Hi, for the touring sound installation we need a cymbal that plays itself: a powered arm that swings a real drumstick onto a small cymbal, all on its own floor stand. The cymbal is a 9 inch splash (229 mm, 12.7 mm hole) and the stick a 5B, 406 mm long and 15 mm thick. The show controller gives 24 V and allows 41 W during a blow. Its trigger is a 5 V, 10 mA pulse, and a longer pulse should mean a louder hit. The cable ends in a four-pole GX12 plug. I want four blows a second, and if the trigger ever sticks on, nothing may overheat. We play indoors, eight hours a day, with nobody watching it.

The normal height is 850 mm overall. The crew must be able to go 40 mm lower and 120 mm higher, and lean the cymbal 20° towards the listeners, without having to find the right blow again. Feet inside a 600 mm circle, please. With cymbal and striker off, the stand has to pack to 200 mm across. Under 5 kg in all. Gallery floors are poor and people bump things, so it should stay up when leaned 8° in any setting. Sticks break, so the crew must be able to swap one on site with hand tools.

We'd build five a year in our own precision mechanics workshop. It's two people, with no money for moulds or casting patterns. Aim for about 1,200 euros each, our hours included. It stands in full view, so it should look like bright drum hardware, with our dark red on whatever hides the electrics.

**Design reasoning**

**What one blow asks for**

The stick has to land on the bow of the cymbal, between the bell (32 mm radius) and the edge (114 mm), and then get out of the way so the metal can ring. Four blows a second leaves 250 ms for each one. A 12 mm gap at the tip is a reasonable start, and I want a wider one for loud passages.

A small gearmotor with a crank is the obvious drive. At four blows a second it turns at 240 rpm, but its speed then sets both rhythm and loudness, and a crank doesn't let the stick rebound. A pull solenoid does both: the pulse length sets the energy, and the stick is free when the current stops. The power limit picks the coil: 24² / 41 gives 14 ohm, so 1.7 A.

**Where the striker hangs**

A second stand for the striker keeps the cymbal's stand light. But every change of height or lean then means finding the gap again, and a 1° lean of one 850 mm stand shifts the landing point by 15 mm. So cymbal and striker share one 8 mm steel rod. The rod leans on a tilter, the tilter rides on a telescoping column, and the gap goes along with both movements.

The striker's box clamps to the rod below the cymbal. Its stick runs 68.5 mm to one side of the rod, so the tip lands on the bow. The pivot is 194 mm out, clear of the cymbal's edge.

**From plunger to tip**

A solenoid acting at the tip would need 12 to 29 mm of stroke, where a small one hardly pulls. I put it 39 mm from the pivot, with the tip 193 mm out. Landing the tip takes 3.6° of swing and only 2.5 mm of plunger.

The solenoid pulls about 7 N at the rest gap of 5.5 mm, less 1.5 N for the return spring: 5.5 × 39 = 0.21 N m. The stick lies 193 mm before the pivot and 213 mm behind it, so it nearly balances. Its inertia is about 0.0006 kg m². That gives 360 rad/s² and about 19 ms to the cymbal, plus the time the current takes to rise. The tip arrives at roughly 400°/s.

The swing ends on a hard polyurethane pad 1.4° after landing, when the cymbal has given way. The plunger is then still 2.2 mm from its pole and never clacks on it. A rubber buffer on a second screw sets the rest position. Two turns out widen the tip gap from 12 to 29 mm.

The cradle is milled aluminium on two flanged ball bearings. The fork for the acetal link is part of it, so the drive never pulls through the wood. Two U-bolts and one M3 screw hold the stick, on wave washers that follow the wood as it settles. The pivot shaft is turned from tough steel, because people will grab the stick.

The driver board cuts any pulse at about 43 ms, or sooner as its trimmer is set, down to 20 ms, and then stays shut for three times the pulse or more. That holds the coil to a 25% duty and puts the longest pulses at least 172 ms apart, against the 250 ms I have.

**The box**

Milling a housing from solid starts with a 1.9 kg block of aluminium (240 × 75 × 40 mm). At 1,200 euros that's out. I fold the box from 1.5 mm sheet, and one 1 mm cover closes the back and both ends. Both are painted dark red. The 4 mm upright that carries the striker goes through a slot in the top and is screwed to a packing plate behind the front wall.

A milled bracket with two straps clamps the box to the rod. A collar under the bracket keeps the height when the straps are slack.

**Holding the lean**

The striker, about 0.9 kg, hangs 164 mm from the tilter's axis. Rod, stay and cymbal add as much again at 38 mm. Together that's 1.8 N m, and about 2 N m with the rod 5° over towards the box. A disc spring at 1300 N presses the knuckle on a phenolic washer with a mean radius of 12.8 mm. At a friction of 0.25 it holds 4.2 N m, with no teeth, so any angle can be set. A pin in an arc groove ends the travel.

The box bends the rod with about 1.3 N m, or 26 MPa in 8 mm steel. When the rod leans, the box also tries to turn it, with up to 0.6 N m. A small stay, made of a plate, a post and an arm, locks the rod's upper sleeve against that.

The cymbal lies between two felts on an acetal sleeve over a spun steel dish, and touches no metal.

**Standing up and folding up**

A round base plate is simpler than legs. But the 200 mm packing width keeps its edge within 100 mm of the column at every height, and a 300 mm disc of 8 mm steel weighs 4.4 kg alone. Three braced legs open to a 392 mm foot circle, or 465 mm when spread, and fold to about 173 mm over the feet. One leg reaches out on the box's side.

At full height the legs alone would let the stand tip at 6.5°. So 0.8 kg of ballast stands on the lower collar, where it's low and clear of the folded legs. It's a turned steel ring, 75 mm across and 30 mm high, with milled slots for the struts.

The leg strips are laser cut, joggled on the brake and drilled in a jig so that both strips of a leg match. Legs and struts turn on brass bushes slightly longer than the lugs are thick, so the rivets can't pinch them. The collars are milled brass. The tubes are sawn stock, 25 and 19 mm with 1.5 mm walls. Strips, struts, collars, ballast and tubes are chromed to look like drum hardware. A slit clamp closes the lower tube and an acetal bushing round the column, so no screw marks it.

With no upper stop the column would pull out 195 mm above its normal place. A screw through a brass ring on the lower tube catches the rim of the column's plug at 145 mm. It bears on the tube itself, so it holds even with the height clamp open.

Feet, cymbal, solenoid, bearings and connectors are bought.

**Wiring, assembly and service**

The cable plugs in low on the box's front. Four wires run to the board on the cover, and two go from there through a grommet to the coil. No wire crosses the stick's pivot. The leads have enough slack for the cover to come off 100 mm while still plugged in.

The tripod is built first, then column, tilter, rod, stay and cymbal. The column goes in before its stop screw and the height clamp, because the plug's rim can't pass them. The striker is built on its upright, let into the open box and screwed from the back. Then the cover goes on and the box is clamped to the rod.

**Check against the brief**

- Cymbal (229 mm, 12.7 mm hole), stick (406 × 15 mm), four-pole GX12 and 24 V: met.
- 41 W: just missed, with 24² / 14 = 41.1 W in the coil and up to 0.5 W on the board. About 0.5 ohm in series, not in the model yet, would make it 40.2 W in all, before the coil's tolerance.
- 5 V, 10 mA trigger: specified, but the model shows the driver board with its headers only. Its circuit, timer included, has still to be drawn.
- Four blows a second: met by calculation from the 12 mm gap: 43 ms for the longest pulse and about 42 ms for the spring's return make 85 of the 250 ms. From 29 mm the solenoid starts with less pull, so that's to be tested, as is life at eight hours a day, or 115,200 blows, to set when worn parts are changed.
- Trigger stuck on: the timer limits the pulse; coil temperature to be tested. A louder hit from a longer pulse: to be tested, but from 12 mm the tip lands after about 19 ms plus the current's rise, and any longer pulse only presses the stick on the cymbal. So the trimmer on the driver board brings the timer's limit down to that.
- Looks: met with the chromed stand and the dark red box and cover, but not for the solenoid, which stands open above the box. It needs a red cover too, unless the buyer likes it bare.
- Height: met, 58 mm down and 145 mm up from 850 mm. Spreading the legs lowers the stand by about 20 mm, which still leaves 125 mm up.
- Lean: met, 30° from upright. The tip gap is kept in both adjustments.
- Feet in 600 mm: met, just under 500 mm with the legs spread. Packing to 200 mm: met, about 180 mm with the cymbal's seat dish left on the rod.
- Mass under 5 kg: about 4.8 kg on an estimate, 0.8 kg of it ballast, so it's to be weighed, with the new leg lock and any solenoid cover and guard on.
- Upright at 8° in any setting: missed, because the legs can be locked half open. As normally set up, the centre of mass is about 355 mm up and 81 mm inside the tipping line, which gives 13°. At full height, with the legs at their normal angle and the box between two of them, I estimate 420 and 67 mm, or 9°. Without the ballast that would be 495 and 57 mm, or 6.5°. Full height is to be tested, with the legs at their normal angle and spread. But with the leg collar locked 7 mm or more above its normal place, the worst setting falls below 8°. That can't hang on the crew's memory: a lock has still to be worked out that holds only with the legs fully open or folded.
- Stick swap with hand tools: met only with spares that are already cross-drilled for the M3 screw, so three go out with each stand.
- 1,200 euros: not costed. Our hours and the suppliers' prices have to be added up before release. The folded box, laser-cut plates, sawn tubes and bought parts serve it, and nothing needs a mould or pattern.

One weak spot needs the venue's help. A push of about 4.5 N at the cymbal tips the stand as drawn; without ballast it would be little more than 3 N. Spread legs raise that only to about 5 N at the normal height, to be measured, and the 5 kg limit leaves no room for more. Where people pass, the crew must also lay a sandbag from the venue over the legs, which the buyer has yet to agree to.

One hazard stays open: the stick has no guard. The solenoid gives only about 3 N at the tip (15 × 39 / 193), but visitors can reach it and the link. Either I draw a guard, or the buyer, still to be asked, keeps people away with a barrier.

The new lock for the leg collar is not in the model below, and I won't release it without one.

design.py (build123d, millimetres) builds the pieces and their assembly, and ends with product, the parts list, where each made piece names the folder of its shop programs. Its other words: bodies: what moves as one, the first standing still; joins: how the copies of a body hold; joints: a tree, each at 0 in the pose drawn; after: joints that move first; holds_by: the pair that keeps a setting, or hand, or load; lifted: off the floor for this move; stops: copies that meet at the end of a range; loops: pins that close a linkage; springs: their two ends; cables: drawn only; order: each copy with the way it comes from, and how far; show: about six seconds of the product at work; yearly: how many are made in a year; spec: the ratings, loads, sizes and flows of such a product; drives: what moves each axis; tools: tool points with their payload. Part 1 of 3:

FILE: design.py
"""Cymbal striker: a solenoid rocks a drumstick onto a small cymbal, on a folding double-braced tripod."""

from math import acos, asin, atan2, cos, degrees, hypot, radians, sin, sqrt, tan

from build123d import *


# ---------------------------------------------------------------- tripod
LEG_WAYS = (-18.5, 101.5, 221.5)
BACK_WAY, FRONT_WAY, CLAMP_WAY = 41.5, 281.5, 150  # guide screws, leg wing screw, slit of the height clamp
TUBE_WALL = 1.5
LOWER_D, LOWER_L, LOWER_Z = 25, 265, 31
UPPER_D, UPPER_L, PLUG_H = 19, 400, 3  # the length inside the lower tube, and its plug
LEG_ANGLE, HINGE_R, KNEE, STRUT_L = 44, 26, 77, 104
STRIP_W, STRIP_T, STRIP_L, STRIP_BEND_R = 15, 4, 238, 4
BULGES, BULGE_H, BULGE_ANGLE = ((13, 64), (90, 202)), 7.5, 22
LUG_T, LUG_GAP, FORK_T, FORK_PLAY, LUG_R, LUG_ROUND = 5, 5.4, 4, 0.2, 33, 6
RIVET_D, RIVET_HOLE, BUSH_HOLE, BUSH_D = 4, 4.1, 6, 5.92  # bushes
FOOT_AT, FOOT_L, FOOT_BALL, FOOT_NECK, FOOT_SOLE, FOOT_SOLE_R, FOOT_GRIP = 245, 38, 14, 12, 12.5, 13, 0.6
COLLAR_R, COLLAR_H, COLLAR_BORE, COLLAR_FILLET = 17, 18, 25.25, 3
BOSS_W, BOSS_R, PAD_W, PAD_R = 18, 25, 9, 19
SHOE_W, SHOE_H, SHOE_BACK, SHOE_ROUND, SHOE_CUP = 12.6, 15.5, 16.5, 2.5, (6.2, 1.5)  # a curved shoe under the leg wing screw
RECESS_W, RECESS_R, RECESS_DEPTH, RECESS_ROUND = 13, 17, 16, 2.6  # the shoe's room in the leg collar
TUBE_NUT_D, TUBE_NUT_L, TUBE_NUT_RIM, TUBE_NUT_FLANGE, TUBE_NUT_THREAD = 21.7, 19, 24.5, 2, 10
# Folded, leg and strut stay 2.4 mm short of a straight line, so that the leg opens again.
FOLD, SPREAD, GUIDE_W = 34, 22, 4.5  # the collar's travel up and down, in a guide slot at the back of the lower tube
CLAMP_R, CLAMP_H, SKIRT_R, SKIRT_H, CLAMP_SEAT, CLAMP_LIP = 17.5, 33, 14.5, 16, 30, 21.2
CLAMP_BORE, EARS_W, EARS_R, CLAMP_SCREW_R, CLAMP_SCREW_H, WING_HOLE = 25.1, 28, 29, 20.5, 24.5, 8.5
CLAMP_SLIT, TUBE_SLIT_L = 3, 40  # clamp, lower tube and bushing close round the upper tube
BUSHING_FLANGE_D, BUSHING_FLANGE_H, BUSHING_D, BUSHING_L, BUSHING_BORE = 33, 7, 21.85, 37, 19.1
BUSHING_NECK, BUSHING_NECK_L = 20.7, 3.2  # the clamp's lip snaps into this groove
LEAD_IN, PRESS = 0.5, 0.02  # bought pins are pressed into holes that an undersize reamer leaves so much smaller
BALLAST_D, BALLAST_H, BALLAST_SLOT_R, BALLAST_SLOT_W = 75, 30, 21, 8  # slots for the struts, and where their round ends are centred
CATCH_Z, CATCH_R, CATCH_H, HEAD_SINK = 258, 17.8, 10, 8  # the column's upper stop: its screw, the seat of the screw's head, and its ring
PLUG_RIM, PLUG_D, PLUG_L, PLUG_PIN = 21.6, 15.9, 12, 7  # the column's plug, with a rim for the catch screw

FORK_W = LUG_GAP + 2 * FORK_T
COLLAR_Z = FOOT_SOLE + FOOT_AT * cos(radians(LEG_ANGLE))
KNEE_OUT, KNEE_Z = KNEE * sin(radians(LEG_ANGLE)), COLLAR_Z - KNEE * cos(radians(LEG_ANGLE))
STRUT_ANGLE = degrees(acos(KNEE_OUT / STRUT_L))
LOW_Z = KNEE_Z - STRUT_L * sin(radians(STRUT_ANGLE))
BALLAST_Z = LOW_Z + COLLAR_H / 2
GUIDE_Z, GUIDE_L = COLLAR_Z + (FOLD - SPREAD) / 2, FOLD + SPREAD + 4
CLAMP_Z = LOWER_Z + LOWER_L - CLAMP_SEAT
WING_Z = CLAMP_Z + CLAMP_SCREW_H

# ---------------------------------------------------------------- tilter
TILTER_Z, LEAN, TILT_ENDS = 546, 2, (-30, 5)
BALL_R, NECK_D, NECK_L, NECK_BLEND, SPIGOT_D, SPIGOT_L = 19, 24, 35, 8, 15.7, 24
HEAD_FRONT, HEAD_BACK, HEAD_STEP, HEAD_SCREW = -1, 13, 20, 12  # back face and screw
FRICTION_D, FRICTION_T = 37, 1
TILTER_WASHER, TILTER_SPRING = (8.4, 24, 2), (8.2, 20, 1, 0.15)  # bore, outside, thickness, and the cone that is left of 0.55 at 1300 N
STOP_PIN_D, STOP_PIN_R, STOP_PIN_IN, GROOVE_W, GROOVE_DEPTH = 5, 11.5, 10, 5.4, 3.5  # pin and arc groove
KNUCKLE_T, KNUCKLE_TOP, KNUCKLE_BOTTOM, KNUCKLE_ROUND, TAB_END, TAB_TOP = 20, 29, -9, 2, 28, 12
ROD_X, ROD_Y = 38, HEAD_FRONT - FRICTION_T - KNUCKLE_T / 2
UPPER_Z = TILTER_Z - NECK_L - UPPER_L

# ---------------------------------------------------------------- rod, stay and cymbal: from the rod's axis at the tilter's height
ROD_D, ROD_HOLE, ROD_BOTTOM, ROD_SHOULDER, ROD_TOP, ROD_THREAD = 8, 8.1, -84, 282, 301, 30
SLEEVE_D, UPPER_SLEEVE_L, LOWER_SLEEVE_L, SLEEVE_PIN = 14, 37, 52, 9
PLATE_T = 6
STAY_LEFT, STAY_RIGHT, STAY_BOTTOM, STAY_NOTCH = 5, 49, -84, (16, -64)
STAY_SCREWS = ((11.5, 3), (21.5, 3))
POST_D, POST_X, POST_BOTTOM, POST_TOP, POST_THREAD = 12, 35, -80, 47, 12
POST_Y = KNUCKLE_T / 2 - POST_D / 2
POST_CLAMP, POST_CLAMP_Z, POST_CLAMP_OFF, POST_SCREWS = (26, 36, 7.5), -38, 2, ((9, 12), (-9, -12))
ARM_T, ARM_EYE_R, ARM_END_R, ARM_BORE = 10, 11, 7.5, 14.1
LOCK_Z, LOCK_HOLE = POST_TOP + ARM_T / 2, 4.1  # the lock screw passes through the sleeve's wall
SEAT_D, SEAT_H, SEAT_Z = 16, 10, 233
SEAT_POCKET = 2  # the set screw enters the rod, so that the wing nut can't push the collar down
DISH_D, DISH_FLAT, DISH_H, DISH_T = 100, 30, 7, 0.8
CYMBAL_D, CYMBAL_Z, CYMBAL_HOLE = 228.6, 264, 12.7  # a 9 inch splash, with the standard cymbal hole of 1/2 inch
CYMBAL_T, CYMBAL_EDGE_T = 0.8, 0.45  # lathed thinner toward the edge
TONE_GROOVES, TONE_GROOVE = range(40, 110, 6), (0.6, 0.1)  # radii; width and depth
CYMBAL_H, CROWN_R, BELL_R, BELL_FOOT, BOW_RISE = 17.4, 14, 32, 10, 1.5
FELT_D, LOWER_FELT_T, UPPER_FELT_T, FELT_PRESS, SPOOL_D, SPOOL_NECK = 25, 10, 4, 0.2, 25, 11.5  # lower felt and sleeve
LOWER_FELT_Z = CYMBAL_Z + CYMBAL_H + FELT_PRESS - LOWER_FELT_T
UPPER_FELT_Z = CYMBAL_Z + CYMBAL_H + CYMBAL_T - FELT_PRESS
SPOOL_Z = SEAT_Z + SEAT_H + DISH_T
SPOOL_BODY, SPOOL_L = LOWER_FELT_Z - SPOOL_Z, UPPER_FELT_Z + UPPER_FELT_T - SPOOL_Z

# ---------------------------------------------------------------- box
BOX_L, BOX_H, BOX_LEFT, BOX_FRONT, BOX_BOTTOM = 237, 75, -20.5, 40, 130
BOX_D, BOX_WALL, BOX_ROUND = 39, 1.5, 3  # folded sheet with an open back
BOX_Y, BOX_Z, BOX_TOP, BOX_BACK = BOX_FRONT + BOX_D / 2, BOX_BOTTOM + BOX_H / 2, BOX_BOTTOM + BOX_H, BOX_FRONT + BOX_D
BOX_MIDDLE = BOX_LEFT + BOX_L / 2
LIP_H, LIP_NOTCH, EAR_R, EAR_IN, EAR_SPAN, CLINCH_HOLE = 8.5, (1.5, 4), 6.5, 9, 108, 4.2  # lips with ears for the cover's nuts
COVER_T, COVER_PLAY = 1, 0.5  # one cover closes the back and both ends; the play takes bends and coats
COVER_L, COVER_D = BOX_L + 2 * (COVER_PLAY + COVER_T), BOX_D + COVER_T
BRACKET_W, BRACKET_H, FLANGE_T, FLANGE_X, CLAMP_GAP = 38, 63, 8, 14, 1
BRACKET_Z, BRACKET_DEEP = BOX_BOTTOM + BRACKET_H / 2, BOX_FRONT - CLAMP_GAP / 2
BRACKET_SCREWS, BRACKET_THREAD = ((0, 25), (30, 14), (30, -14)), 10.5  # from inside the box
BRACKET_PINS, BRACKET_PIN_IN, BRACKET_PIN_HOLE = ((-12, 25), (38, 0)), 8, 3.2
POCKET_W, POCKET_ENDS, POCKET_DEPTH, POCKET_R = 31, (-27, 18.5), 28, 5.5
LEDGE_FLOOR = BOX_FRONT - SEAT_D / 2 - 0.5  # the bracket stands on the memory collar with a ledge
STRAP, STRAP_Z, STRAP_SCREW = (32, 12, 12), 15, 10.5
SOCKET_AT, SOCKET_HOLE, SOCKET_FLAT = (161, 144), 12.2, 5.5  # GX12 socket, M12 x 1, with a flat against turning
GROMMET_AT, GROMMET_HOLE, GROMMET_BORE = (187, 66), 13, 10  # the coil lead's plug passes it
BOARD, BOARD_X, BOARD_HOLES, BOARD_LIFT = (76, 56, 1.6), 45, (34, 24), 8  # on the cover
HEADER_X, SUPPLY_Y, COIL_Y, PIN_PITCH, PLUG_END = 29, -9, 10, 2.5, 11.7  # JST XH headers and plugs

# ---------------------------------------------------------------- striker: from the pivot
PIVOT_X, PIVOT_Z, STICK_Y = 194, 248, 68.5
REST = 4.5  # tip up at rest
FALL, LIFT = 5, 5  # from there down to the overtravel pad, and up as the rest screw is backed off
ARM, PIN_H, LINK_L, LINK_R, LINK_T, PIN_D, PIN_HOLE, FORK_SLOT = 39, 9, 9, 3.2, 2.5, 3, 3.1, 3.3  # link
SOLENOID, SOLENOID_TOP, YOKE_T, POLE_H = (36, 30, 30), -12, 2.5, 8
PLUNGER_D, PLUNGER_L, CLIP_BELOW = 10, 31.5, 5.2
SPRING_D, SPRING_WIRE, SPRING_COILS, SPRING_FREE = 12, 0.6, 4, 16
SPRING_SEAT = (10.1, 16, 0.5)  # a shim ring between spring and clip
UPRIGHT_BACK = STICK_Y - SOLENOID[1] / 2
UPRIGHT_W, UPRIGHT_TOP, UPRIGHT_STEP, UPRIGHT_LEFT = 36, 16, -10, -57
UPRIGHT_T, TONGUE, TONGUE_BOTTOM, SLOT_PLAY = 4, (-42, 4), -80, 0.5
TONGUE_SCREWS = ((-34, -73), (-4, -69))  # from inside the box
UPRIGHT_SCREWS = ((-47, -74), (-8, -80), (9, -63))
SOLENOID_SCREW_Z, BLOCK_SCREW_Z, SCREW_SPAN = -17, -25, 21
PACKING_T, PACKING_R = UPRIGHT_BACK - UPRIGHT_T - BOX_FRONT - BOX_WALL, 6.5
BLOCK, BLOCK_THREAD, STOP_X, STOP_Z = (36, 20, 10), 7.5, 14, -3  # stop block and stop screws
BUFFER, STOP_PAD = (5, 6, 3), (7, 2)  # soft at rest, hard at overtravel
FORK_R, FORK_ROOT, FORK_END = 4.5, 12.8, -32  # the fork for the link is part of the cradle's nose
CRADLE_T, CRADLE_ENDS, CRADLE_TOP, CRADLE_UNDER = 12, (-ARM - FORK_R, 31), 20, 12
WEB_X, HUB_R, CRADLE_FILLET, PLATE_SEAT, SEAT_W = 17.3, 9, 3.1, 13, 7.2
BEARING_BORE, BEARING_D, BEARING_W, BEARING_FLANGE, RING_D = 6, 13, 5, (15, 1.1), 8.2  # F686ZZ
BEARING_SEAT = BEARING_D - 0.008  # fit M7
JOURNAL_D, SHAFT_HEX, SHAFT_STEP, SHAFT_STUD, SHAFT_TAIL, SHIM_T, END_FLOAT = 5.99, 13, 1, 18, 2.5, 1, 0.2
BEARING_SPAN = CRADLE_T + 2 * BEARING_FLANGE[1]
SHAFT_SEAT = STICK_Y - BEARING_SPAN / 2 - UPRIGHT_BACK
SHAFT_GROOVE = SHAFT_SEAT + BEARING_SPAN + SHIM_T + END_FLOAT
CLIP_GROOVE, SHIM_BORE = (5, 0.75), 6.2  # for DIN 6799 size 5
SHAFT_END = SHAFT_GROOVE + CLIP_GROOVE[1] + SHAFT_TAIL
STICK_L, STICK_D, STICK_H, STICK_TIP = 406, 15, 25.5, -193  # size 5B
BEAD_D, BEAD_L, STICK_NECK, TAPER_L, BUTT_R, SPOT_D, SPOT_DEPTH = 9.4, 13, 6.4, 125, 4, 8, 1
U_BOLT_X, U_BOLT_D, U_BOLT_LEG, U_BOLT_THREAD, U_PLATE = 24, 3, 20.5, 9, (7, 25, 2)
SMALL_WASHER = (3.2, 7, 0.5)
U_BOLT_R = (STICK_D + U_BOLT_D) / 2


def linkage(tip_up):
    """The link's lean and the height of the plunger's pin, with the stick at that angle."""
    a = radians(tip_up)
    lean = asin((ARM - ARM * cos(a) + PIN_H * sin(a)) / LINK_L)
    return degrees(lean), ARM * sin(a) + PIN_H * cos(a) - LINK_L * cos(lean)


LINK_LEAN, PLUNGER_Z = linkage(REST)
STROKE = [PLUNGER_Z - linkage(tip_up)[1] for tip_up in (REST + LIFT, REST - FALL)]
SPRING_L = PLUNGER_Z - CLIP_BELOW - SPRING_SEAT[2] - SOLENOID_TOP
BACK_OFF = STOP_Z - STOP_Z / cos(radians(LIFT)) + (STOP_X + BUFFER[0] / 2) * tan(radians(LIFT))  # the rest screw's travel

# ---------------------------------------------------------------- ISO metric fasteners
PITCH = {3: 0.5, 4: 0.7, 5: 0.8, 6: 1, 8: 1.25}
CORE = {3: 2.5, 4: 3.3, 5: 4.2, 6: 5, 8: 6.8}
CLEAR = {3: 3.4, 4: 4.5, 5: 5.5, 8: 8.2}
FLATS = {3: 5.5, 4: 7, 8: 13}
ON_END = (Align.CENTER, Align.CENTER, Align.MIN)
HANGING = (Align.CENTER, Align.CENTER, Align.MAX)
UP, DOWN = (0, 0, 1), (0, 0, -1)


def polar(r, angle, z=0):
    return (r * cos(radians(angle)), r * sin(radians(angle)), z)


def half_section(*points):
    """A sketch of (radius, height) points, to revolve about Z."""
    with BuildSketch(Plane.XZ) as section:
        Polygon(*points, align=None)
    return section.sketch


def ring_section(outside, bore, height, lead=0.3):
    """The half section of a ring with broken edges."""
    with BuildSketch(Plane.XZ) as section:
        with Locations((bore / 2, 0)):
            Rectangle((outside - bore) / 2, height, align=Align.MIN)
        chamfer(section.vertices(), lead)
    return section.sketch


def drill(at, along, d, depth):
    with Locations(Plane(at, z_dir=along)):
        Cylinder(d / 2, depth, align=ON_END, mode=Mode.SUBTRACT)


def tap_blind(at, along, size, depth):
    drill(at, along, size, depth)
    drill(at, along, CORE[size], depth + 3 * PITCH[size])


def lead_in(at, along, d, width=LEAD_IN):
    with Locations(Plane(at, z_dir=along)):
        Cone(d / 2 + width, d / 2, width, align=ON_END, mode=Mode.SUBTRACT)


def corners(sketch, *points):
    """The sketch's vertices nearest to those points."""
    return [sketch.vertices().sort_by_distance((*p[:2], 0))[0] for p in points]


def on_circle(sketch, r):
    """The corners in which the sketch's circle of that radius ends."""
    ends = [v for line in sketch.edges().filter_by(GeomType.LINE) for v in line.vertices()]
    return [v for v in ends if abs(hypot(v.X, v.Y) - r) < 1e-4]


def rounded_triangle(points, r):
    with BuildSketch() as outline:
        Polygon(*sorted(points, key=lambda p: atan2(p[1] - sum(q[1] for q in points) / 3, p[0] - sum(q[0] for q in points) / 3)), align=None)
        offset(amount=r)
    return outline.sketch


# ================================================================ tripod
def strip_corners():
    """Where the strip's inner face turns: (along, out)."""
    run = BULGE_H / tan(radians(BULGE_ANGLE))
    return [p for a, b in BULGES for p in ((a, 0), (a + run, BULGE_H), (b - run, BULGE_H), (b, 0))]


def make_leg_strip():
    with BuildPart() as strip:
        with BuildSketch(Plane.XZ) as side:
            inner = [(-STRIP_W / 2, 0), *strip_corners(), (STRIP_L, 0)]
            shift = STRIP_T * tan(radians(BULGE_ANGLE / 2))
            ways = (0, -1, -1, 1, 1, -1, -1, 1, 1, 0)
            outer = [(x + way * shift, z + STRIP_T) for (x, z), way in zip(inner, ways)]
            Polygon(*inner, *outer[::-1], align=None)
            tight = [o if p[1] == 0 else p for p, o in zip(inner[1:-1], outer[1:-1])]
            wide = [p if p[1] == 0 else o for p, o in zip(inner[1:-1], outer[1:-1])]
            fillet(corners(side, *tight), STRIP_BEND_R)
            fillet(corners(side, *wide), STRIP_BEND_R + STRIP_T)
        extrude(amount=STRIP_W / 2, both=True)
        with BuildSketch() as plan:
            Circle(STRIP_W / 2)
            Rectangle(STRIP_L, STRIP_W, align=(Align.MIN, Align.CENTER))
            fillet(plan.vertices().group_by(Axis.X)[-1], 2)
        extrude(amount=BULGE_H + STRIP_T + 1, both=True, mode=Mode.INTERSECT)
        with Locations((0, 0), (KNEE, 0)):
            Hole(RIVET_HOLE / 2)
    return strip.part


def make_strut():
    with BuildPart() as strut:
        with BuildSketch():
            with Locations((STRUT_L / 2, 0)):
                SlotCenterToCenter(STRUT_L, STRIP_W)
        extrude(amount=LUG_T)
        with Locations((0, 0), (STRUT_L, 0)):
            Hole(BUSH_HOLE / 2)
    return strut.part


def make_pivot_bush():
    """A little longer than the lug is thick, so that the rivet can't pinch the joint."""
    with BuildPart() as bush:
        revolve(ring_section(BUSH_D, RIVET_HOLE, LUG_GAP, 0.2), Axis.Z)
    return bush.part


def collar_outline(lug_w, bosses):
    with BuildSketch() as outline:
        Circle(COLLAR_R)
        with PolarLocations(0, 3):
            Rectangle(LUG_R, lug_w, align=(Align.MIN, Align.CENTER))
        for way, width, reach in bosses:
            with PolarLocations(0, 1, way - LEG_WAYS[0]):
                Rectangle(reach, width, align=(Align.MIN, Align.CENTER))
        fillet(on_circle(outline, COLLAR_R), COLLAR_FILLET)
    return outline.sketch


def lug_ends(collar):
    return [e for e in collar.edges().filter_by(Plane.XY).filter_by(GeomType.LINE) if hypot(e.center().X, e.center().Y) > LUG_R - 0.01]


def bore_collar():
    drill((0, 0, -COLLAR_H / 2), UP, COLLAR_BORE, COLLAR_H)
    lead_in((0, 0, COLLAR_H / 2), DOWN, COLLAR_BORE)
    lead_in((0, 0, -COLLAR_H / 2), UP, COLLAR_BORE)


def lug_holes(width):
    """Where each rivet enters a collar, and its way."""
    return [(Vector(polar(HINGE_R, a)) + Vector(polar(width / 2, a - 90)), polar(1, a + 90)) for a in (0, 120, 240)]


def leg_collar_outline():
    return collar_outline(LUG_T, ((FRONT_WAY, BOSS_W, BOSS_R), (BACK_WAY, PAD_W, PAD_R)))


def lower_collar_outline():
    with BuildSketch() as outline:
        add(collar_outline(FORK_W, ((BACK_WAY, PAD_W, PAD_R),)))
        with PolarLocations(LUG_R, 3):
            SlotCenterToCenter(2 * (LUG_R - HINGE_R + STRIP_W / 2), LUG_GAP + FORK_PLAY, mode=Mode.SUBTRACT)
    return outline.sketch


def shoe_recess():
    with BuildSketch() as recess:
        with PolarLocations(0, 1, FRONT_WAY - LEG_WAYS[0]):
            RectangleRounded(RECESS_R, RECESS_W, RECESS_ROUND, align=(Align.MIN, Align.CENTER))
    return recess.sketch


def make_leg_collar():
    with BuildPart() as collar:
        extrude(leg_collar_outline(), COLLAR_H / 2, both=True)
        fillet(lug_ends(collar), LUG_ROUND)
        bore_collar()
        with BuildSketch(Plane.XY.offset(COLLAR_H / 2)):
            add(shoe_recess())
        extrude(amount=-RECESS_DEPTH, mode=Mode.SUBTRACT)
        for at, along in lug_holes(LUG_T):
            drill(at, along, BUSH_HOLE, LUG_T)
        drill((0, 0, 0), polar(1, FRONT_WAY - LEG_WAYS[0]), 6, BOSS_R)
        drill((0, 0, 0), polar(1, BACK_WAY - LEG_WAYS[0]), 4, PAD_R)
    return collar.part


def make_clamp_shoe():
    """Spreads the wing screw's force over the tube; the screw's tip lies in its cup and keeps it in the collar. Z = 0 is the screw's axis."""
    with BuildPart() as shoe:
        with BuildSketch(Plane.XY.offset(COLLAR_H / 2 - RECESS_DEPTH)) as outline:
            Rectangle(SHOE_BACK, SHOE_W, align=(Align.MIN, Align.CENTER))
            fillet(outline.vertices().group_by(Axis.X)[-1], SHOE_ROUND)
            Circle(LOWER_D / 2, mode=Mode.SUBTRACT)
        extrude(amount=SHOE_H)
        drill((SHOE_BACK, 0, 0), (-1, 0, 0), *SHOE_CUP)
    return shoe.part


def make_lower_collar():
    with BuildPart() as collar:
        extrude(lower_collar_outline(), COLLAR_H / 2, both=True)
        fillet(lug_ends(collar), LUG_ROUND)
        bore_collar()
        for at, along in lug_holes(FORK_W):
            drill(at, along, RIVET_HOLE, FORK_W)
        drill((0, 0, 0), polar(1, BACK_WAY - LEG_WAYS[0]), CLEAR[5], PAD_R)
    return collar.part


def make_tube_nut():
    """Stands in the lower tube's end; its screw squeezes the tube's wall between it and the lower collar."""
    with BuildPart() as nut:
        body, flange = TUBE_NUT_D / 2, TUBE_NUT_RIM / 2
        revolve(half_section((0, -TUBE_NUT_FLANGE), (flange - LEAD_IN, -TUBE_NUT_FLANGE), (flange, LEAD_IN - TUBE_NUT_FLANGE), (flange, 0), (body, 0),
                             (body, TUBE_NUT_L - LEAD_IN), (body - LEAD_IN, TUBE_NUT_L), (0, TUBE_NUT_L)), Axis.Z)
        tap_blind((body, 0, LOW_Z - LOWER_Z), (-1, 0, 0), 5, TUBE_NUT_THREAD)
    return nut.part


def make_lower_tube():
    """+X is its back."""
    with BuildPart() as tube:
        Cylinder(LOWER_D / 2, LOWER_L, align=ON_END)
        Hole(LOWER_D / 2 - TUBE_WALL)
        with BuildSketch(Plane.YZ):
            with Locations((0, GUIDE_Z - LOWER_Z)):
                SlotOverall(GUIDE_L, GUIDE_W, rotation=90)
            with Locations((0, LOWER_L)):
                SlotOverall(2 * TUBE_SLIT_L, CLAMP_SLIT, rotation=90)
        extrude(amount=LOWER_D, mode=Mode.SUBTRACT)
        drill((0, 0, LOW_Z - LOWER_Z), (1, 0, 0), CLEAR[5], LOWER_D)
        drill((0, 0, BALLAST_Z + BALLAST_H / 2 - LOWER_Z), (1, 0, 0), CLEAR[4], LOWER_D)
        drill((0, 0, CATCH_Z - LOWER_Z), (-1, 0, 0), CLEAR[4], LOWER_D)
    return tube.part


def clamp_outline():
    with BuildSketch() as outline:
        Circle(CLAMP_R)
        Rectangle(EARS_R, EARS_W, align=(Align.MIN, Align.CENTER))
        fillet(on_circle(outline, CLAMP_R), 6.5)
        fillet(outline.vertices().group_by(Axis.X)[-1], 3)
    return outline.sketch


def make_height_clamp():
    """A slit collar: the wing screw draws its two ears together."""
    with BuildPart() as clamp:
        Cylinder(SKIRT_R, SKIRT_H, align=ON_END)
        with BuildSketch(Plane.XY.offset(SKIRT_H)):
            add(clamp_outline())
        extrude(amount=CLAMP_H - SKIRT_H)
        drill((0, 0, 0), UP, CLAMP_BORE, CLAMP_SEAT)
        drill((0, 0, 0), UP, CLAMP_LIP, CLAMP_H)
        lead_in((0, 0, 0), UP, CLAMP_BORE)
        drill((CLAMP_SCREW_R, 0, CLAMP_SCREW_H), (0, 1, 0), WING_HOLE, EARS_W / 2)
        drill((CLAMP_SCREW_R, 0, CLAMP_SCREW_H), (0, -1, 0), 8, EARS_W / 2)
        Box(EARS_R, CLAMP_SLIT, CLAMP_H, align=(Align.MIN, Align.CENTER, Align.MIN), mode=Mode.SUBTRACT)
    return clamp.part


def make_tube_bushing():
    """A slit sleeve that grips the upper tube all round; Z = 0 is the underside of its flange."""
    with BuildPart() as bushing:
        bore, neck, body, flange = BUSHING_BORE / 2, BUSHING_NECK / 2, BUSHING_D / 2, BUSHING_FLANGE_D / 2
        revolve(half_section((bore, -BUSHING_L), (body - LEAD_IN, -BUSHING_L), (body, LEAD_IN - BUSHING_L), (body, -BUSHING_NECK_L), (neck, -BUSHING_NECK_L), (neck, 0), (flange, 0),
                             (flange, BUSHING_FLANGE_H - 2), (flange - 2, BUSHING_FLANGE_H), (bore + LEAD_IN, BUSHING_FLANGE_H), (bore, BUSHING_FLANGE_H - LEAD_IN)), Axis.Z)
        Box(BUSHING_FLANGE_D, CLAMP_SLIT, 2 * BUSHING_L, align=(Align.MIN, Align.CENTER, Align.CENTER), mode=Mode.SUBTRACT)
    return bushing.part


def make_upper_tube():
    with BuildPart() as tube:
        Cylinder(UPPER_D / 2, UPPER_L, align=ON_END)
        Hole(UPPER_D / 2 - TUBE_WALL)
        drill((0, 0, UPPER_L - HEAD_SCREW), (0, 1, 0), CLEAR[5], UPPER_D)
        drill((0, -UPPER_D, PLUG_PIN), (0, 1, 0), PIN_D - PRESS, 2 * UPPER_D)
    return tube.part


def make_column_plug():
    """Pinned into the upper tube; its rim meets the catch screw before the column can leave. Z = 0 is the tube's end."""
    with BuildPart() as plug:
        body, rim = PLUG_D / 2, PLUG_RIM / 2
        revolve(half_section((0, -PLUG_H), (rim - LEAD_IN, -PLUG_H), (rim, LEAD_IN - PLUG_H), (rim, 0), (body, 0),
                             (body, PLUG_L - LEAD_IN), (body - LEAD_IN, PLUG_L), (0, PLUG_L)), Axis.Z)
        drill((0, -UPPER_D, PLUG_PIN), (0, 1, 0), PIN_D - PRESS, 2 * UPPER_D)
    return plug.part


def make_catch_ring():
    """Carries the catch screw, which reaches through the lower tube's wall."""
    with BuildPart() as ring:
        revolve(ring_section(2 * CATCH_R + 1, COLLAR_BORE, CATCH_H, LEAD_IN), Axis.Z)
        drill((0, 0, CATCH_H / 2), (-1, 0, 0), 4, 2 * CATCH_R)
        drill((-CATCH_R, 0, CATCH_H / 2), (-1, 0, 0), HEAD_SINK, 2)
    return ring.part


def make_ballast():
    """Stands on the lower collar, with slots for the struts; its screw enters the lower tube's wall."""
    with BuildPart() as ballast:
        revolve(ring_section(BALLAST_D, COLLAR_BORE, BALLAST_H, 1), Axis.Z)
        with BuildSketch():
            with PolarLocations(BALLAST_D / 2, 3):
                SlotCenterToCenter(BALLAST_D - 2 * BALLAST_SLOT_R, BALLAST_SLOT_W)
        extrude(amount=BALLAST_H, mode=Mode.SUBTRACT)
        way = BACK_WAY - LEG_WAYS[0]
        drill((0, 0, BALLAST_H / 2), polar(1, way), 4, PAD_R)
        drill(polar(PAD_R, way, BALLAST_H / 2), polar(1, way), HEAD_SINK, BALLAST_D / 2)
    return ballast.part


# ================================================================ tilter, rod and stay
def make_tilter_head():
    with BuildPart() as head:
        with BuildSketch(Plane.XZ) as section:
            waist = (NECK_D / 2, -sqrt(BALL_R**2 - NECK_D**2 / 4))
            end = -NECK_L - SPIGOT_L
            with BuildLine():
                Polyline((0, BALL_R), (0, end), (SPIGOT_D / 2 - 1, end), (SPIGOT_D / 2, end + 1), (SPIGOT_D / 2, -NECK_L), (NECK_D / 2 - LEAD_IN, -NECK_L), (NECK_D / 2, LEAD_IN - NECK_L), waist)
                ThreePointArc(waist, (BALL_R, 0), (0, BALL_R))
            make_face()
            fillet(corners(section, waist), NECK_BLEND)
        revolve(axis=Axis.Z)
        with Locations((0, HEAD_FRONT, -HEAD_STEP), (0, HEAD_BACK + BALL_R, -HEAD_STEP)):
            Box(3 * BALL_R, BALL_R, 3 * BALL_R, align=(Align.CENTER, Align.MAX, Align.MIN), mode=Mode.SUBTRACT)
        drill((0, HEAD_FRONT, 0), (0, 1, 0), 8, BALL_R)
        drill((0, HEAD_FRONT, STOP_PIN_R), (0, 1, 0), STOP_PIN_D - PRESS, STOP_PIN_IN)
        drill((0, HEAD_FRONT, STOP_PIN_R), (0, 1, 0), STOP_PIN_D - 0.2, STOP_PIN_IN + 1.5)
        drill((0, -SPIGOT_D, -NECK_L - HEAD_SCREW), (0, 1, 0), 5, 2 * SPIGOT_D)
    return head.part


def make_friction_washer():
    with BuildPart() as disc:
        with BuildSketch():
            Circle(FRICTION_D / 2)
            Circle(CLEAR[8] / 2, mode=Mode.SUBTRACT)
            with Locations((0, STOP_PIN_R)):
                Circle(GROOVE_W / 2, mode=Mode.SUBTRACT)
        extrude(amount=FRICTION_T)
    return disc.part


def groove_ends():
    """The angles of the arc groove's end centres, at which the stop pin meets them."""
    play = degrees((GROOVE_W - STOP_PIN_D) / 2 / STOP_PIN_R)
    return 90 + TILT_ENDS[0] + play, 90 + TILT_ENDS[1] - play


def make_knuckle():
    """Z = 0 is the face that rubs on the friction washer."""
    with BuildPart() as knuckle:
        with BuildSketch() as outline:
            tab, boss = ROD_X + TAB_END, ROD_X + 10.5
            convex = (tab, KNUCKLE_BOTTOM), (tab, TAB_TOP), (boss, KNUCKLE_TOP), (ROD_X - 9, KNUCKLE_TOP)
            Circle(BALL_R)
            Polygon((0, KNUCKLE_BOTTOM), *convex[:2], (boss, TAB_TOP), *convex[2:], (10, 3), align=None)
            fillet(on_circle(outline, BALL_R) + corners(outline, (boss, TAB_TOP)), 4.5)
            fillet(corners(outline, *convex), 3)
        extrude(amount=KNUCKLE_T)
        fillet(knuckle.edges().group_by(Axis.Z)[-1], KNUCKLE_ROUND)
        with BuildSketch():
            first, last = groove_ends()
            SlotArc(CenterArc((0, 0), STOP_PIN_R, first, last - first, mode=Mode.PRIVATE), GROOVE_W)
        extrude(amount=GROOVE_DEPTH, mode=Mode.SUBTRACT)
        Hole(CLEAR[8] / 2)
        with Locations([(ROD_X + x, z) for x, z in STAY_SCREWS]):
            Hole(CLEAR[4] / 2)
        drill((ROD_X, KNUCKLE_TOP, KNUCKLE_T / 2), (0, -1, 0), ROD_HOLE, KNUCKLE_TOP - KNUCKLE_BOTTOM)
        lead_in((ROD_X, KNUCKLE_TOP, KNUCKLE_T / 2), (0, -1, 0), ROD_HOLE)
    return knuckle.part


def make_cymbal_rod():
    """M8 below for the knurled nut, M6 on top for the wing nut."""
    with BuildPart() as rod:
        r = ROD_D / 2
        revolve(half_section((0, ROD_BOTTOM), (r - 1, ROD_BOTTOM), (r, ROD_BOTTOM + 1), (r, ROD_SHOULDER - 1), (3, ROD_SHOULDER),
                             (3, ROD_TOP - 0.8), (2.2, ROD_TOP), (0, ROD_TOP)), Axis.Z)
        drill((0, -r, KNUCKLE_TOP + SLEEVE_PIN), (0, 1, 0), PIN_D - PRESS, ROD_D)
        drill((0, r, SEAT_Z + SEAT_H / 2), (0, -1, 0), LOCK_HOLE, SEAT_POCKET)
    return rod.part


def make_upper_sleeve():
    with BuildPart() as sleeve:
        revolve(ring_section(SLEEVE_D, ROD_HOLE, UPPER_SLEEVE_L, LEAD_IN), Axis.Z)
        drill((0, -SLEEVE_D / 2, SLEEVE_PIN), (0, 1, 0), PIN_D - PRESS, SLEEVE_D)
        drill((0, 0, LOCK_Z - KNUCKLE_TOP), (-1, 0, 0), LOCK_HOLE, SLEEVE_D)
    return sleeve.part


def make_lower_sleeve():
    with BuildPart() as sleeve:
        revolve(ring_section(SLEEVE_D, ROD_HOLE, LOWER_SLEEVE_L, LEAD_IN), Axis.Z)
    return sleeve.part


def stay_holes():
    return [*STAY_SCREWS, *((POST_X + x, POST_CLAMP_Z + z) for x, z in POST_SCREWS)]


def make_stay_plate():
    with BuildPart() as plate:
        with BuildSketch() as outline:
            x, z = STAY_NOTCH  # room for the knurled nut
            Polygon((STAY_LEFT, z), (x, z), (x, STAY_BOTTOM), (STAY_RIGHT, STAY_BOTTOM), (STAY_RIGHT, TAB_TOP), (STAY_LEFT, TAB_TOP), align=None)
            fillet(outline.vertices(), 4)
        extrude(amount=PLATE_T)
        with Locations(stay_holes()):
            Hole(2)
    return plate.part


def make_stay_post():
    with BuildPart() as post:
        length = POST_TOP - POST_BOTTOM
        Cylinder(POST_D / 2, length, align=ON_END)
        chamfer(post.edges().filter_by(GeomType.CIRCLE), LEAD_IN)
        tap_blind((0, 0, length), DOWN, 5, POST_THREAD)
    return post.part


def make_post_clamp():
    with BuildPart() as clamp:
        with BuildSketch():
            RectangleRounded(*POST_CLAMP[:2], 3)
        extrude(amount=POST_CLAMP[2])
        drill((0, -POST_CLAMP[1] / 2, -POST_CLAMP_OFF), (0, 1, 0), POST_D, POST_CLAMP[1])
        with Locations(POST_SCREWS):
            Hole(CLEAR[4] / 2)
    return clamp.part


def make_stay_arm():
    """Steadies the rod's upper sleeve from the post, and keeps it from turning."""
    with BuildPart() as arm:
        with BuildSketch():
            way, side = degrees(atan2(POST_Y, POST_X)), degrees(acos((ARM_EYE_R - ARM_END_R) / hypot(POST_X, POST_Y)))
            end = Vector(POST_X, POST_Y)
            Circle(ARM_EYE_R)
            with Locations(end):
                Circle(ARM_END_R)
            Polygon(Vector(polar(ARM_EYE_R, way - side)), end + polar(ARM_END_R, way - side), end + polar(ARM_END_R, way + side), Vector(polar(ARM_EYE_R, way + side)), align=None)
        extrude(amount=ARM_T)
        Hole(ARM_BORE / 2)
        lead_in((0, 0, 0), UP, ARM_BORE)
        with Locations((POST_X, POST_Y, ARM_T)):
            CounterSinkHole(CLEAR[5] / 2, 5.6, counter_sink_angle=90)
        drill((0, 0, ARM_T / 2), (-1, 0, 0), 4, ARM_EYE_R)
    return arm.part


# ================================================================ cymbal
def make_seat_collar():
    with BuildPart() as collar:
        revolve(ring_section(SEAT_D, ROD_HOLE, SEAT_H, LEAD_IN), Axis.Z)
        drill((0, 0, SEAT_H / 2), (0, 1, 0), 4, SEAT_D)
    return collar.part


def dish_line():
    """The dish's inside, from the hole to the rim."""
    with BuildLine() as line:
        FilletPolyline((CLEAR[8] / 2, DISH_T), (DISH_FLAT / 2, DISH_T), (DISH_D / 2, DISH_T + DISH_H), radius=10)
    return line.wire()


def cymbal_line():
    """The cymbal's underside, from the hole over crown, bell and bow to the edge."""
    crown, foot, edge = (CROWN_R, CYMBAL_H), (BELL_R, BELL_FOOT), (CYMBAL_D / 2, 0)
    with BuildLine() as line:
        Line((CYMBAL_HOLE / 2, CYMBAL_H), crown)
        TangentArc(crown, foot, tangent=(1, 0))
        SagittaArc(foot, edge, BOW_RISE)
    with BuildSketch() as shape:
        make_face([*line.edges(), *Wire.make_polygon([edge, (CYMBAL_HOLE / 2, 0), (CYMBAL_HOLE / 2, CYMBAL_H)], close=False).edges()])
        fillet(corners(shape, foot), 6)
    return Wire([e for e in shape.edges() if e.center().Y > 0.1 and e.center().X > CYMBAL_HOLE / 2 + 0.1])


def wall_section(line, thickness, way):
    """A wall above (1) or below (-1) a line of straights and arcs; thickness gives it at each radius."""
    def beside(edge, u):
        t = edge % u if (edge @ 1).X > (edge @ 0).X else -(edge % u)
        return edge @ u + Vector(-t.Y, t.X) * way * thickness((edge @ u).X)
    with BuildSketch(Plane.XZ) as section:
        with BuildLine():
            for edge in line.edges():
                add(edge)
                Line(beside(edge, 0), beside(edge, 1)) if edge.geom_type == GeomType.LINE else ThreePointArc(*(beside(edge, u) for u in (0, 0.5, 1)))
            ends = sorted(((edge, u) for edge in line.edges() for u in (0, 1)), key=lambda end: (end[0] @ end[1]).X)
            for edge, u in (ends[0], ends[-1]):
                Line(edge @ u, beside(edge, u))
        make_face()
    return section.sketch


def make_seat_dish():
    with BuildPart() as dish:
        revolve(wall_section(dish_line(), lambda r: DISH_T, -1), Axis.Z)
    return dish.part


def splash_cymbal():
    """Tapered from crown to edge, with the lathe's tone grooves on its bow."""
    def thickness(r):
        return CYMBAL_T - (CYMBAL_T - CYMBAL_EDGE_T) * max(r - CROWN_R, 0) / (CYMBAL_D / 2 - CROWN_R)
    section, (width, depth) = wall_section(cymbal_line(), thickness, 1), TONE_GROOVE
    with BuildPart() as cymbal:
        revolve(section, Axis.Z)
        for r in TONE_GROOVES:
            top = max(point.Z for point, _ in cymbal.part.find_intersection_points(Axis((0, r, 0), UP)))
            revolve(half_section((r, top - depth), (r + width, top + depth), (r - width, top + depth)), Axis.Z, mode=Mode.SUBTRACT)
    return cymbal.part


def make_cymbal_sleeve():
    """Carries the lower felt and keeps the cymbal off the rod."""
    with BuildPart() as sleeve:
        bore, body, neck = ROD_HOLE / 2, SPOOL_D / 2, SPOOL_NECK / 2
        revolve(half_section((bore, 0), (body, 0), (body, SPOOL_BODY), (neck, SPOOL_BODY), (neck, SPOOL_L - LEAD_IN), (neck - LEAD_IN, SPOOL_L), (bore, SPOOL_L)), Axis.Z)
    return sleeve.part


def make_lower_felt():
    return washer(SPOOL_NECK, FELT_D, LOWER_FELT_T)


def make_upper_felt():
    return washer(SPOOL_NECK, FELT_D, UPPER_FELT_T)


# ================================================================ box
def box_holes():
    """(x, z, diameter) through the front wall, from the middle of the box."""
    holes = [(x, BRACKET_Z + z, d) for points, d in ((BRACKET_SCREWS, CLEAR[5]), (BRACKET_PINS, BRACKET_PIN_HOLE)) for x, z in points]
    holes += [(PIVOT_X + x, PIVOT_Z + z, CLEAR[4]) for x, z in UPRIGHT_SCREWS]
    return [(x - BOX_MIDDLE, z - BOX_Z, d) for x, z, d in holes]


def board_screws():
    return [(BOARD_X + i * BOARD_HOLES[0], BOX_Z + j * BOARD_HOLES[1]) for i in (-1, 1) for j in (-1, 1)]


def cover_screws():
    return [(BOX_MIDDLE + i * EAR_SPAN, BOX_Z + j * (BOX_H / 2 - EAR_IN)) for i in (-1, 0, 1) for j in (-1, 1)]


def cover_holes():
    return [(x - BOX_MIDDLE, z - BOX_Z) for x, z in board_screws() + cover_screws()]


def socket_hole():
    with BuildSketch() as hole:
        with Locations((SOCKET_AT[0] - BOX_MIDDLE, SOCKET_AT[1] - BOX_Z)):
            Circle(SOCKET_HOLE / 2)
            with Locations((0, SOCKET_FLAT)):
                Rectangle(SOCKET_HOLE, SOCKET_HOLE, align=(Align.CENTER, Align.MIN), mode=Mode.SUBTRACT)
    return hole.sketch


def upright_slot():
    with BuildSketch() as slot:
        with Locations((PIVOT_X + sum(TONGUE) / 2 - BOX_MIDDLE, UPRIGHT_BACK - UPRIGHT_T / 2 - BOX_Y)):
            RectangleRounded(TONGUE[1] - TONGUE[0] + 2 * SLOT_PLAY, UPRIGHT_T + 2 * SLOT_PLAY, SLOT_PLAY)
    return slot.sketch


def back_opening():
    """What the two lips and their ears leave open."""
    with BuildSketch() as opening:
        Rectangle(BOX_L, BOX_H - 2 * LIP_H)
        with Locations([(x - BOX_MIDDLE, z - BOX_Z) for x, z in cover_screws()]):
            Circle(EAR_R, mode=Mode.SUBTRACT)
    return opening.sketch


def make_box():
    """Front, top, bottom and two lips of one sheet, about the middle of the box."""
    with BuildPart() as box:
        with BuildSketch(Plane.YZ):
            RectangleRounded(BOX_D, BOX_H, BOX_ROUND)
            RectangleRounded(BOX_D - 2 * BOX_WALL, BOX_H - 2 * BOX_WALL, BOX_ROUND - BOX_WALL, mode=Mode.SUBTRACT)
        extrude(amount=BOX_L / 2, both=True)
        with BuildSketch(Plane.XZ):
            add(back_opening())
        extrude(amount=-BOX_D, mode=Mode.SUBTRACT)
        with Locations([(end * BOX_L / 2, BOX_D / 2) for end in (-1, 1)]):  # room for the cover's bends
            Box(2 * LIP_NOTCH[0], 2 * LIP_NOTCH[1], BOX_H, mode=Mode.SUBTRACT)
        with BuildSketch(Plane.XZ):
            add(socket_hole())
        extrude(amount=BOX_D, mode=Mode.SUBTRACT)
        extrude(upright_slot(), BOX_H, mode=Mode.SUBTRACT)
        drill((GROMMET_AT[0] - BOX_MIDDLE, GROMMET_AT[1] - BOX_Y, 0), UP, GROMMET_HOLE, BOX_H)
        for x, z, d in box_holes():
            drill((x, 0, z), (0, -1, 0), d, BOX_D)
        for x, z in cover_screws():
            drill((x - BOX_MIDDLE, 0, z - BOX_Z), (0, 1, 0), CLINCH_HOLE, BOX_D)
    return box.part


def make_cover():
    """Z = 0 is the outside of its back, and both ends stand up from it."""
    with BuildPart() as cover:
        with BuildSketch(Plane.XZ) as section:
            Rectangle(COVER_L, COVER_D, align=(Align.CENTER, Align.MIN))
            with Locations((0, COVER_T)):
                Rectangle(COVER_L - 2 * COVER_T, COVER_D, align=(Align.CENTER, Align.MIN), mode=Mode.SUBTRACT)
            outer, inner, _ = section.vertices().group_by(Axis.Y)
            fillet(inner, COVER_T)
            fillet(corners(section, *map(tuple, outer)), 2 * COVER_T)
        extrude(amount=BOX_H / 2, both=True)
        fillet(cover.edges().filter_by(Axis.X).group_by(Axis.Z)[-1], BOX_ROUND)
        with Locations(cover_holes()):
            Hole(CLEAR[3] / 2)
    return cover.part


def bracket_pocket():
    with BuildSketch() as pocket:
        with Locations((0, sum(POCKET_ENDS) / 2)):
            RectangleRounded(POCKET_W, POCKET_ENDS[1] - POCKET_ENDS[0], POCKET_R)
    return pocket.sketch


def make_clamp_bracket():
    """Z = 0 lies on the box."""
    with BuildPart() as bracket:
        with BuildSketch() as flange:
            with Locations((FLANGE_X, 0)):
                Circle(BRACKET_H / 2)
                Rectangle(FLANGE_X + BRACKET_W / 2, BRACKET_H, align=(Align.MAX, Align.CENTER))
            fillet(flange.vertices().group_by(Axis.X)[0], 6)
        extrude(amount=FLANGE_T)
        with BuildSketch(Plane.XY.offset(FLANGE_T)):
            RectangleRounded(BRACKET_W, BRACKET_H, 6)
        extrude(amount=BRACKET_DEEP - FLANGE_T)
        extrude(bracket_pocket(), POCKET_DEPTH, mode=Mode.SUBTRACT)
        drill((0, -BRACKET_H / 2, BOX_FRONT), (0, 1, 0), ROD_D, BRACKET_H)
        with GridLocations(2 * STRAP_SCREW, 2 * STRAP_Z, 2, 2):
            Hole(2.5)
        with Locations((0, -BRACKET_H / 2, LEDGE_FLOOR)):
            Box(BRACKET_W, SEAT_H, SEAT_D, align=(Align.CENTER, Align.MIN, Align.MIN), mode=Mode.SUBTRACT)
        for x, y in BRACKET_SCREWS:
            tap_blind((x, y, 0), UP, 5, BRACKET_THREAD)
        for x, y in BRACKET_PINS:
            drill((x, y, 0), UP, PIN_D - PRESS, BRACKET_PIN_IN)
            drill((x, y, 0), UP, PIN_D - 0.2, BRACKET_PIN_IN + 1.5)
    return bracket.part


def make_clamp_strap():
    with BuildPart() as strap:
        with BuildSketch():
            RectangleRounded(*STRAP[:2], 4)
        extrude(amount=STRAP[2])
        drill((0, -STRAP[1] / 2, -CLAMP_GAP / 2), (0, 1, 0), ROD_D, STRAP[1])
        with GridLocations(2 * STRAP_SCREW, 1, 2, 1):
            Hole(CLEAR[5] / 2)
    return strap.part


def header_pins(poles):
    return [(k - (poles - 1) / 2) * PIN_PITCH for k in range(poles)]


def make_driver_board():
    with BuildPart() as board:
        with BuildSketch():
            RectangleRounded(*BOARD[:2], 2)
            with GridLocations(2 * BOARD_HOLES[0], 2 * BOARD_HOLES[1], 2, 2):
                Circle(1.6, mode=Mode.SUBTRACT)
            with Locations([(HEADER_X, y + pin) for y, poles in ((SUPPLY_Y, 4), (COIL_Y, 2)) for pin in header_pins(poles)]):
                Circle(0.5, mode=Mode.SUBTRACT)
        extrude(amount=BOARD[2])
    return board.part


# ================================================================ striker
def upright_holes():
    """Clearance holes for the solenoid's and the stop block's screws."""
    return [(x + way * SCREW_SPAN / 2, z) for x, z in ((-ARM, SOLENOID_SCREW_Z), (0, BLOCK_SCREW_Z)) for way in (-1, 1)]


def make_upright():
    """Its tongue goes down into the box, and its shoulders stand on the box's top."""
    half, seat = UPRIGHT_W / 2, BOX_TOP - PIVOT_Z
    with BuildPart() as upright:
        with BuildSketch() as outline:
            Polygon((UPRIGHT_LEFT, seat), (TONGUE[0], seat), (TONGUE[0], TONGUE_BOTTOM), (TONGUE[1], TONGUE_BOTTOM), (TONGUE[1], seat), (half, seat),
                    (half, UPRIGHT_TOP), (-half, UPRIGHT_TOP), (-half, UPRIGHT_STEP), (UPRIGHT_LEFT, UPRIGHT_STEP), align=None)
            fillet(outline.vertices().group_by(Axis.Y)[-1], 10)
            fillet(corners(outline, (-half, UPRIGHT_STEP), (UPRIGHT_LEFT, UPRIGHT_STEP), *((x, TONGUE_BOTTOM) for x in TONGUE)), 3)
        extrude(amount=UPRIGHT_T)
        Hole(CLEAR[8] / 2)
        with Locations(*upright_holes(), *TONGUE_SCREWS):
            Hole(CLEAR[4] / 2)
    return upright.part


def make_packing_plate():
    """Screwed to the box's front wall first; the upright's tongue is then screwed to its back."""
    with BuildPart() as plate:
        extrude(rounded_triangle(UPRIGHT_SCREWS, PACKING_R), PACKING_T)
        with Locations(*UPRIGHT_SCREWS, *TONGUE_SCREWS):
            Hole(2)
    return plate.part


def make_stop_block():
    """Y = 0 lies on the upright."""
    with BuildPart() as block:
        Box(*BLOCK, align=(Align.CENTER, Align.MIN, Align.CENTER))
        for way in (-1, 1):
            drill((way * STOP_X, STICK_Y - UPRIGHT_BACK, BLOCK[2] / 2), DOWN, 4, BLOCK[2])
            tap_blind((way * SCREW_SPAN / 2, 0, 0), (0, 1, 0), 4, BLOCK_THREAD)
    return block.part


def make_pivot_shaft():
    """Z = 0 lies on the upright; the M8 stud points to -Z."""
    with BuildPart() as shaft:
        r, top, groove, lip = JOURNAL_D / 2, SHAFT_SEAT - SHAFT_STEP, CLIP_GROOVE[0] / 2, SHAFT_GROOVE + CLIP_GROOVE[1]
        revolve(half_section((0, -SHAFT_STUD), (3, -SHAFT_STUD), (4, 1 - SHAFT_STUD), (4, top), (RING_D / 2, top), (RING_D / 2, SHAFT_SEAT), (r, SHAFT_SEAT),
                             (r, SHAFT_GROOVE), (groove, SHAFT_GROOVE), (groove, lip), (r, lip), (r, SHAFT_END - LEAD_IN), (r - LEAD_IN, SHAFT_END), (0, SHAFT_END)), Axis.Z)
        with BuildSketch():
            RegularPolygon(SHAFT_HEX / 2, 6, major_radius=False)
        extrude(amount=top)
    return shaft.part


def make_shim():
    return washer(SHIM_BORE, RING_D, SHIM_T)


def cradle_outline():
    """X along the stick, Y up. Each flat beside the hub lies level when it meets its stop."""
    def flat(x, angle):
        return Vector(x, STOP_Z).rotate(Axis.Z, angle)
    with BuildSketch() as outline:
        toes = flat(WEB_X, REST), flat(-WEB_X, REST - FALL)
        roots = (toes[0].X, CRADLE_UNDER), (toes[1].X, CRADLE_UNDER)
        throat = (sqrt(FORK_R**2 - (CRADLE_UNDER - PIN_H) ** 2) - ARM, CRADLE_UNDER)
        with BuildLine():
            Polyline(throat, roots[1], toes[1], flat(-3, REST - FALL), flat(3, REST), toes[0], roots[0], (CRADLE_ENDS[1], CRADLE_UNDER), (CRADLE_ENDS[1], CRADLE_TOP),
                     (CRADLE_ENDS[0], CRADLE_TOP), (CRADLE_ENDS[0], PIN_H))
            ThreePointArc((CRADLE_ENDS[0], PIN_H), (-ARM, PIN_H - FORK_R), throat)
        make_face()
        Circle(HUB_R)
        fillet(on_circle(outline, HUB_R) + corners(outline, *roots, throat), CRADLE_FILLET)
        fillet(corners(outline, (CRADLE_ENDS[1], CRADLE_UNDER)), 1.5)
    return outline.sketch


def make_cradle():
    """The link pulls on its fork, so no force of the drive passes through the stick's fastenings."""
    with BuildPart() as cradle:
        extrude(cradle_outline(), CRADLE_T / 2, both=True)
        Hole(BEARING_SEAT / 2)
        for side in (-1, 1):
            lead_in((0, 0, side * CRADLE_T / 2), (0, 0, -side), BEARING_SEAT, 0.3)
            with Locations((side * U_BOLT_X, PLATE_SEAT, 0)):  # notches that locate the U-bolt plates
                Box(SEAT_W, 3, CRADLE_T, align=(Align.CENTER, Align.MAX, Align.CENTER), mode=Mode.SUBTRACT)
        drill((CRADLE_ENDS[0], STICK_H, 0), (1, 0, 0), STICK_D, CRADLE_ENDS[1] - CRADLE_ENDS[0])
        with BuildSketch(Plane.XZ.offset(-FORK_ROOT)):
            with Locations((CRADLE_ENDS[0], 0)):
                RectangleRounded(2 * (FORK_END - CRADLE_ENDS[0]), FORK_SLOT, 1.5)
        extrude(amount=FORK_ROOT, mode=Mode.SUBTRACT)
        with Locations((-ARM, PIN_H)):
            Hole((PIN_D - PRESS) / 2)
        drill((-ARM, FORK_ROOT, 0), (0, 1, 0), 3, STICK_H)  # the screw that sets the stick's reach
    return cradle.part


def make_link():
    with BuildPart() as link:
        with BuildSketch():
            with Locations((0, LINK_L / 2)):
                SlotCenterToCenter(LINK_L, 2 * LINK_R, rotation=90)
        extrude(amount=LINK_T / 2, both=True)
        with Locations((0, 0), (0, LINK_L)):
            Hole(PIN_HOLE / 2)
    return link.part

def make_return_spring():
    return washer(SPRING_D - 2 * SPRING_WIRE, SPRING_D, SPRING_L)


def stick_line():
    """The stick's outline as (radius, length), from the tip to the butt: an oval bead, a neck and a long, full taper."""
    r, nose = STICK_D / 2, 3
    with BuildLine() as line:
        tip = CenterArc((0, nose), nose, -90, 50)
        bead = ThreePointArc(tip @ 1, (BEAD_D / 2, BEAD_L * 0.55), (STICK_NECK / 2 + 0.5, BEAD_L - 1))
        neck = SagittaArc(bead @ 1, (STICK_NECK / 2, BEAD_L + 3), 0.25)
        TangentArc((r, TAPER_L), neck @ 1, tangent=(0, -1))
        Line((r, TAPER_L), (r, STICK_L - BUTT_R))
        CenterArc((r - BUTT_R, STICK_L - BUTT_R), BUTT_R, 0, 90)
        Line((r - BUTT_R, STICK_L), (0, STICK_L))
    return line.wire()


def make_drumstick():
    """Z from the tip to the butt, -X up."""
    with BuildPart() as stick:
        with BuildSketch(Plane.XZ):
            with BuildLine():
                add(stick_line())
                Line((0, STICK_L), (0, 0))
            make_face()
        revolve(axis=Axis.Z)
        drill((-STICK_D / 2, 0, -ARM - STICK_TIP), (1, 0, 0), CLEAR[3], STICK_D)
        drill((-STICK_D / 2, 0, -ARM - STICK_TIP), (1, 0, 0), SPOT_D, SPOT_DEPTH)
    return stick.part


def make_u_bolt():
    with BuildPart() as bolt:
        with BuildLine(Plane.YZ):
            Line((-U_BOLT_R, -U_BOLT_LEG), (-U_BOLT_R, 0))
            ThreePointArc((-U_BOLT_R, 0), (0, U_BOLT_R), (U_BOLT_R, 0))
            Line((U_BOLT_R, 0), (U_BOLT_R, -U_BOLT_LEG))
        with BuildSketch(Plane((0, -U_BOLT_R, -U_BOLT_LEG))):
            Circle(U_BOLT_D / 2)
        sweep()
    return bolt.part


def make_u_bolt_plate():
    with BuildPart() as plate:
        with BuildSketch():
            SlotOverall(U_PLATE[1], U_PLATE[0], rotation=90)
            with GridLocations(1, 2 * U_BOLT_R, 1, 2):
                Circle(CLEAR[3] / 2, mode=Mode.SUBTRACT)
        extrude(amount=U_PLATE[2])
    return plate.part


# ================================================================ bought parts
def washer(bore, outside, thickness):
    with BuildPart() as ring:
        Cylinder(outside / 2, thickness, align=ON_END)
        Hole(bore / 2)
    return ring.part


def shank(d, length):
    tip = 0.12 * d
    return half_section((0, -length), (d / 2 - tip, -length), (d / 2, tip - length), (d / 2, 0), (0, 0))


def hexagon(flats, z=0):
    with BuildSketch(Plane.XY.offset(z)) as section:
        RegularPolygon(flats / 2, 6, major_radius=False)
    return section.sketch


def cap_screw(d, length):
    head, key = {3: (5.5, 2.5), 4: (7, 3), 5: (8.5, 4)}[d]
    with BuildPart() as screw:
        revolve(shank(d, length), Axis.Z)
        revolve(half_section((0, 0), (head / 2, 0), (head / 2, 0.9 * d), (head / 2 - 0.1 * d, d), (0, d)), Axis.Z)
        extrude(hexagon(key, d), -0.55 * d, mode=Mode.SUBTRACT)
    return screw.part


def button_screw(d, length):
    r, h, key = 0.95 * d, 0.55 * d, {3: 2, 4: 2.5, 5: 3}[d]
    with BuildPart() as screw:
        revolve(shank(d, length), Axis.Z)
        with BuildSketch(Plane.XZ):
            with BuildLine():
                Polyline((0.4 * d, h), (0, h), (0, 0), (r, 0), (r, 0.15 * h))
                SagittaArc((0.4 * d, h), (r, 0.15 * h), 0.07 * d)
            make_face()
        revolve(axis=Axis.Z)
        extrude(hexagon(key, h), -0.6 * h, mode=Mode.SUBTRACT)
    return screw.part


def countersunk_screw(d, length):
    with BuildPart() as screw:
        revolve(shank(d, length), Axis.Z)
        Cone(d / 2, 1.12 * d, 0.62 * d, align=HANGING)
        extrude(hexagon(0.6 * d), -0.44 * d, mode=Mode.SUBTRACT)
    return screw.part


def set_screw(d, length):
    with BuildPart() as screw:
        revolve(shank(d, length), Axis.Z)
        extrude(hexagon(d / 2), -0.39 * length, mode=Mode.SUBTRACT)
    return screw.part


def hex_body(d, height):
    flats = FLATS[d]
    with BuildPart() as body:
        extrude(hexagon(flats), height)
        edge = 0.08 * flats
        revolve(half_section((0, 0), (flats / 2, 0), (0.58 * flats, 0.75 * edge), (0.58 * flats, height - 0.75 * edge), (flats / 2, height), (0, height)), Axis.Z, mode=Mode.INTERSECT)
    return body.part


def hex_bolt(d, length):
    with BuildPart() as bolt:
        add(hex_body(d, {4: 2.8, 8: 5.3}[d]))
        revolve(shank(d, length), Axis.Z)
    return bolt.part


def hex_nut(d, insert=0):
    height = {3: 2.4, 4: 3.2, 8: 6.8}[d]
    with BuildPart() as nut:
        add(hex_body(d, height))
        if insert:
            with Locations((0, 0, height)):
                Cone(0.47 * FLATS[d], 0.4 * FLATS[d], insert, align=ON_END)
        Hole(d / 2)
    return nut.part
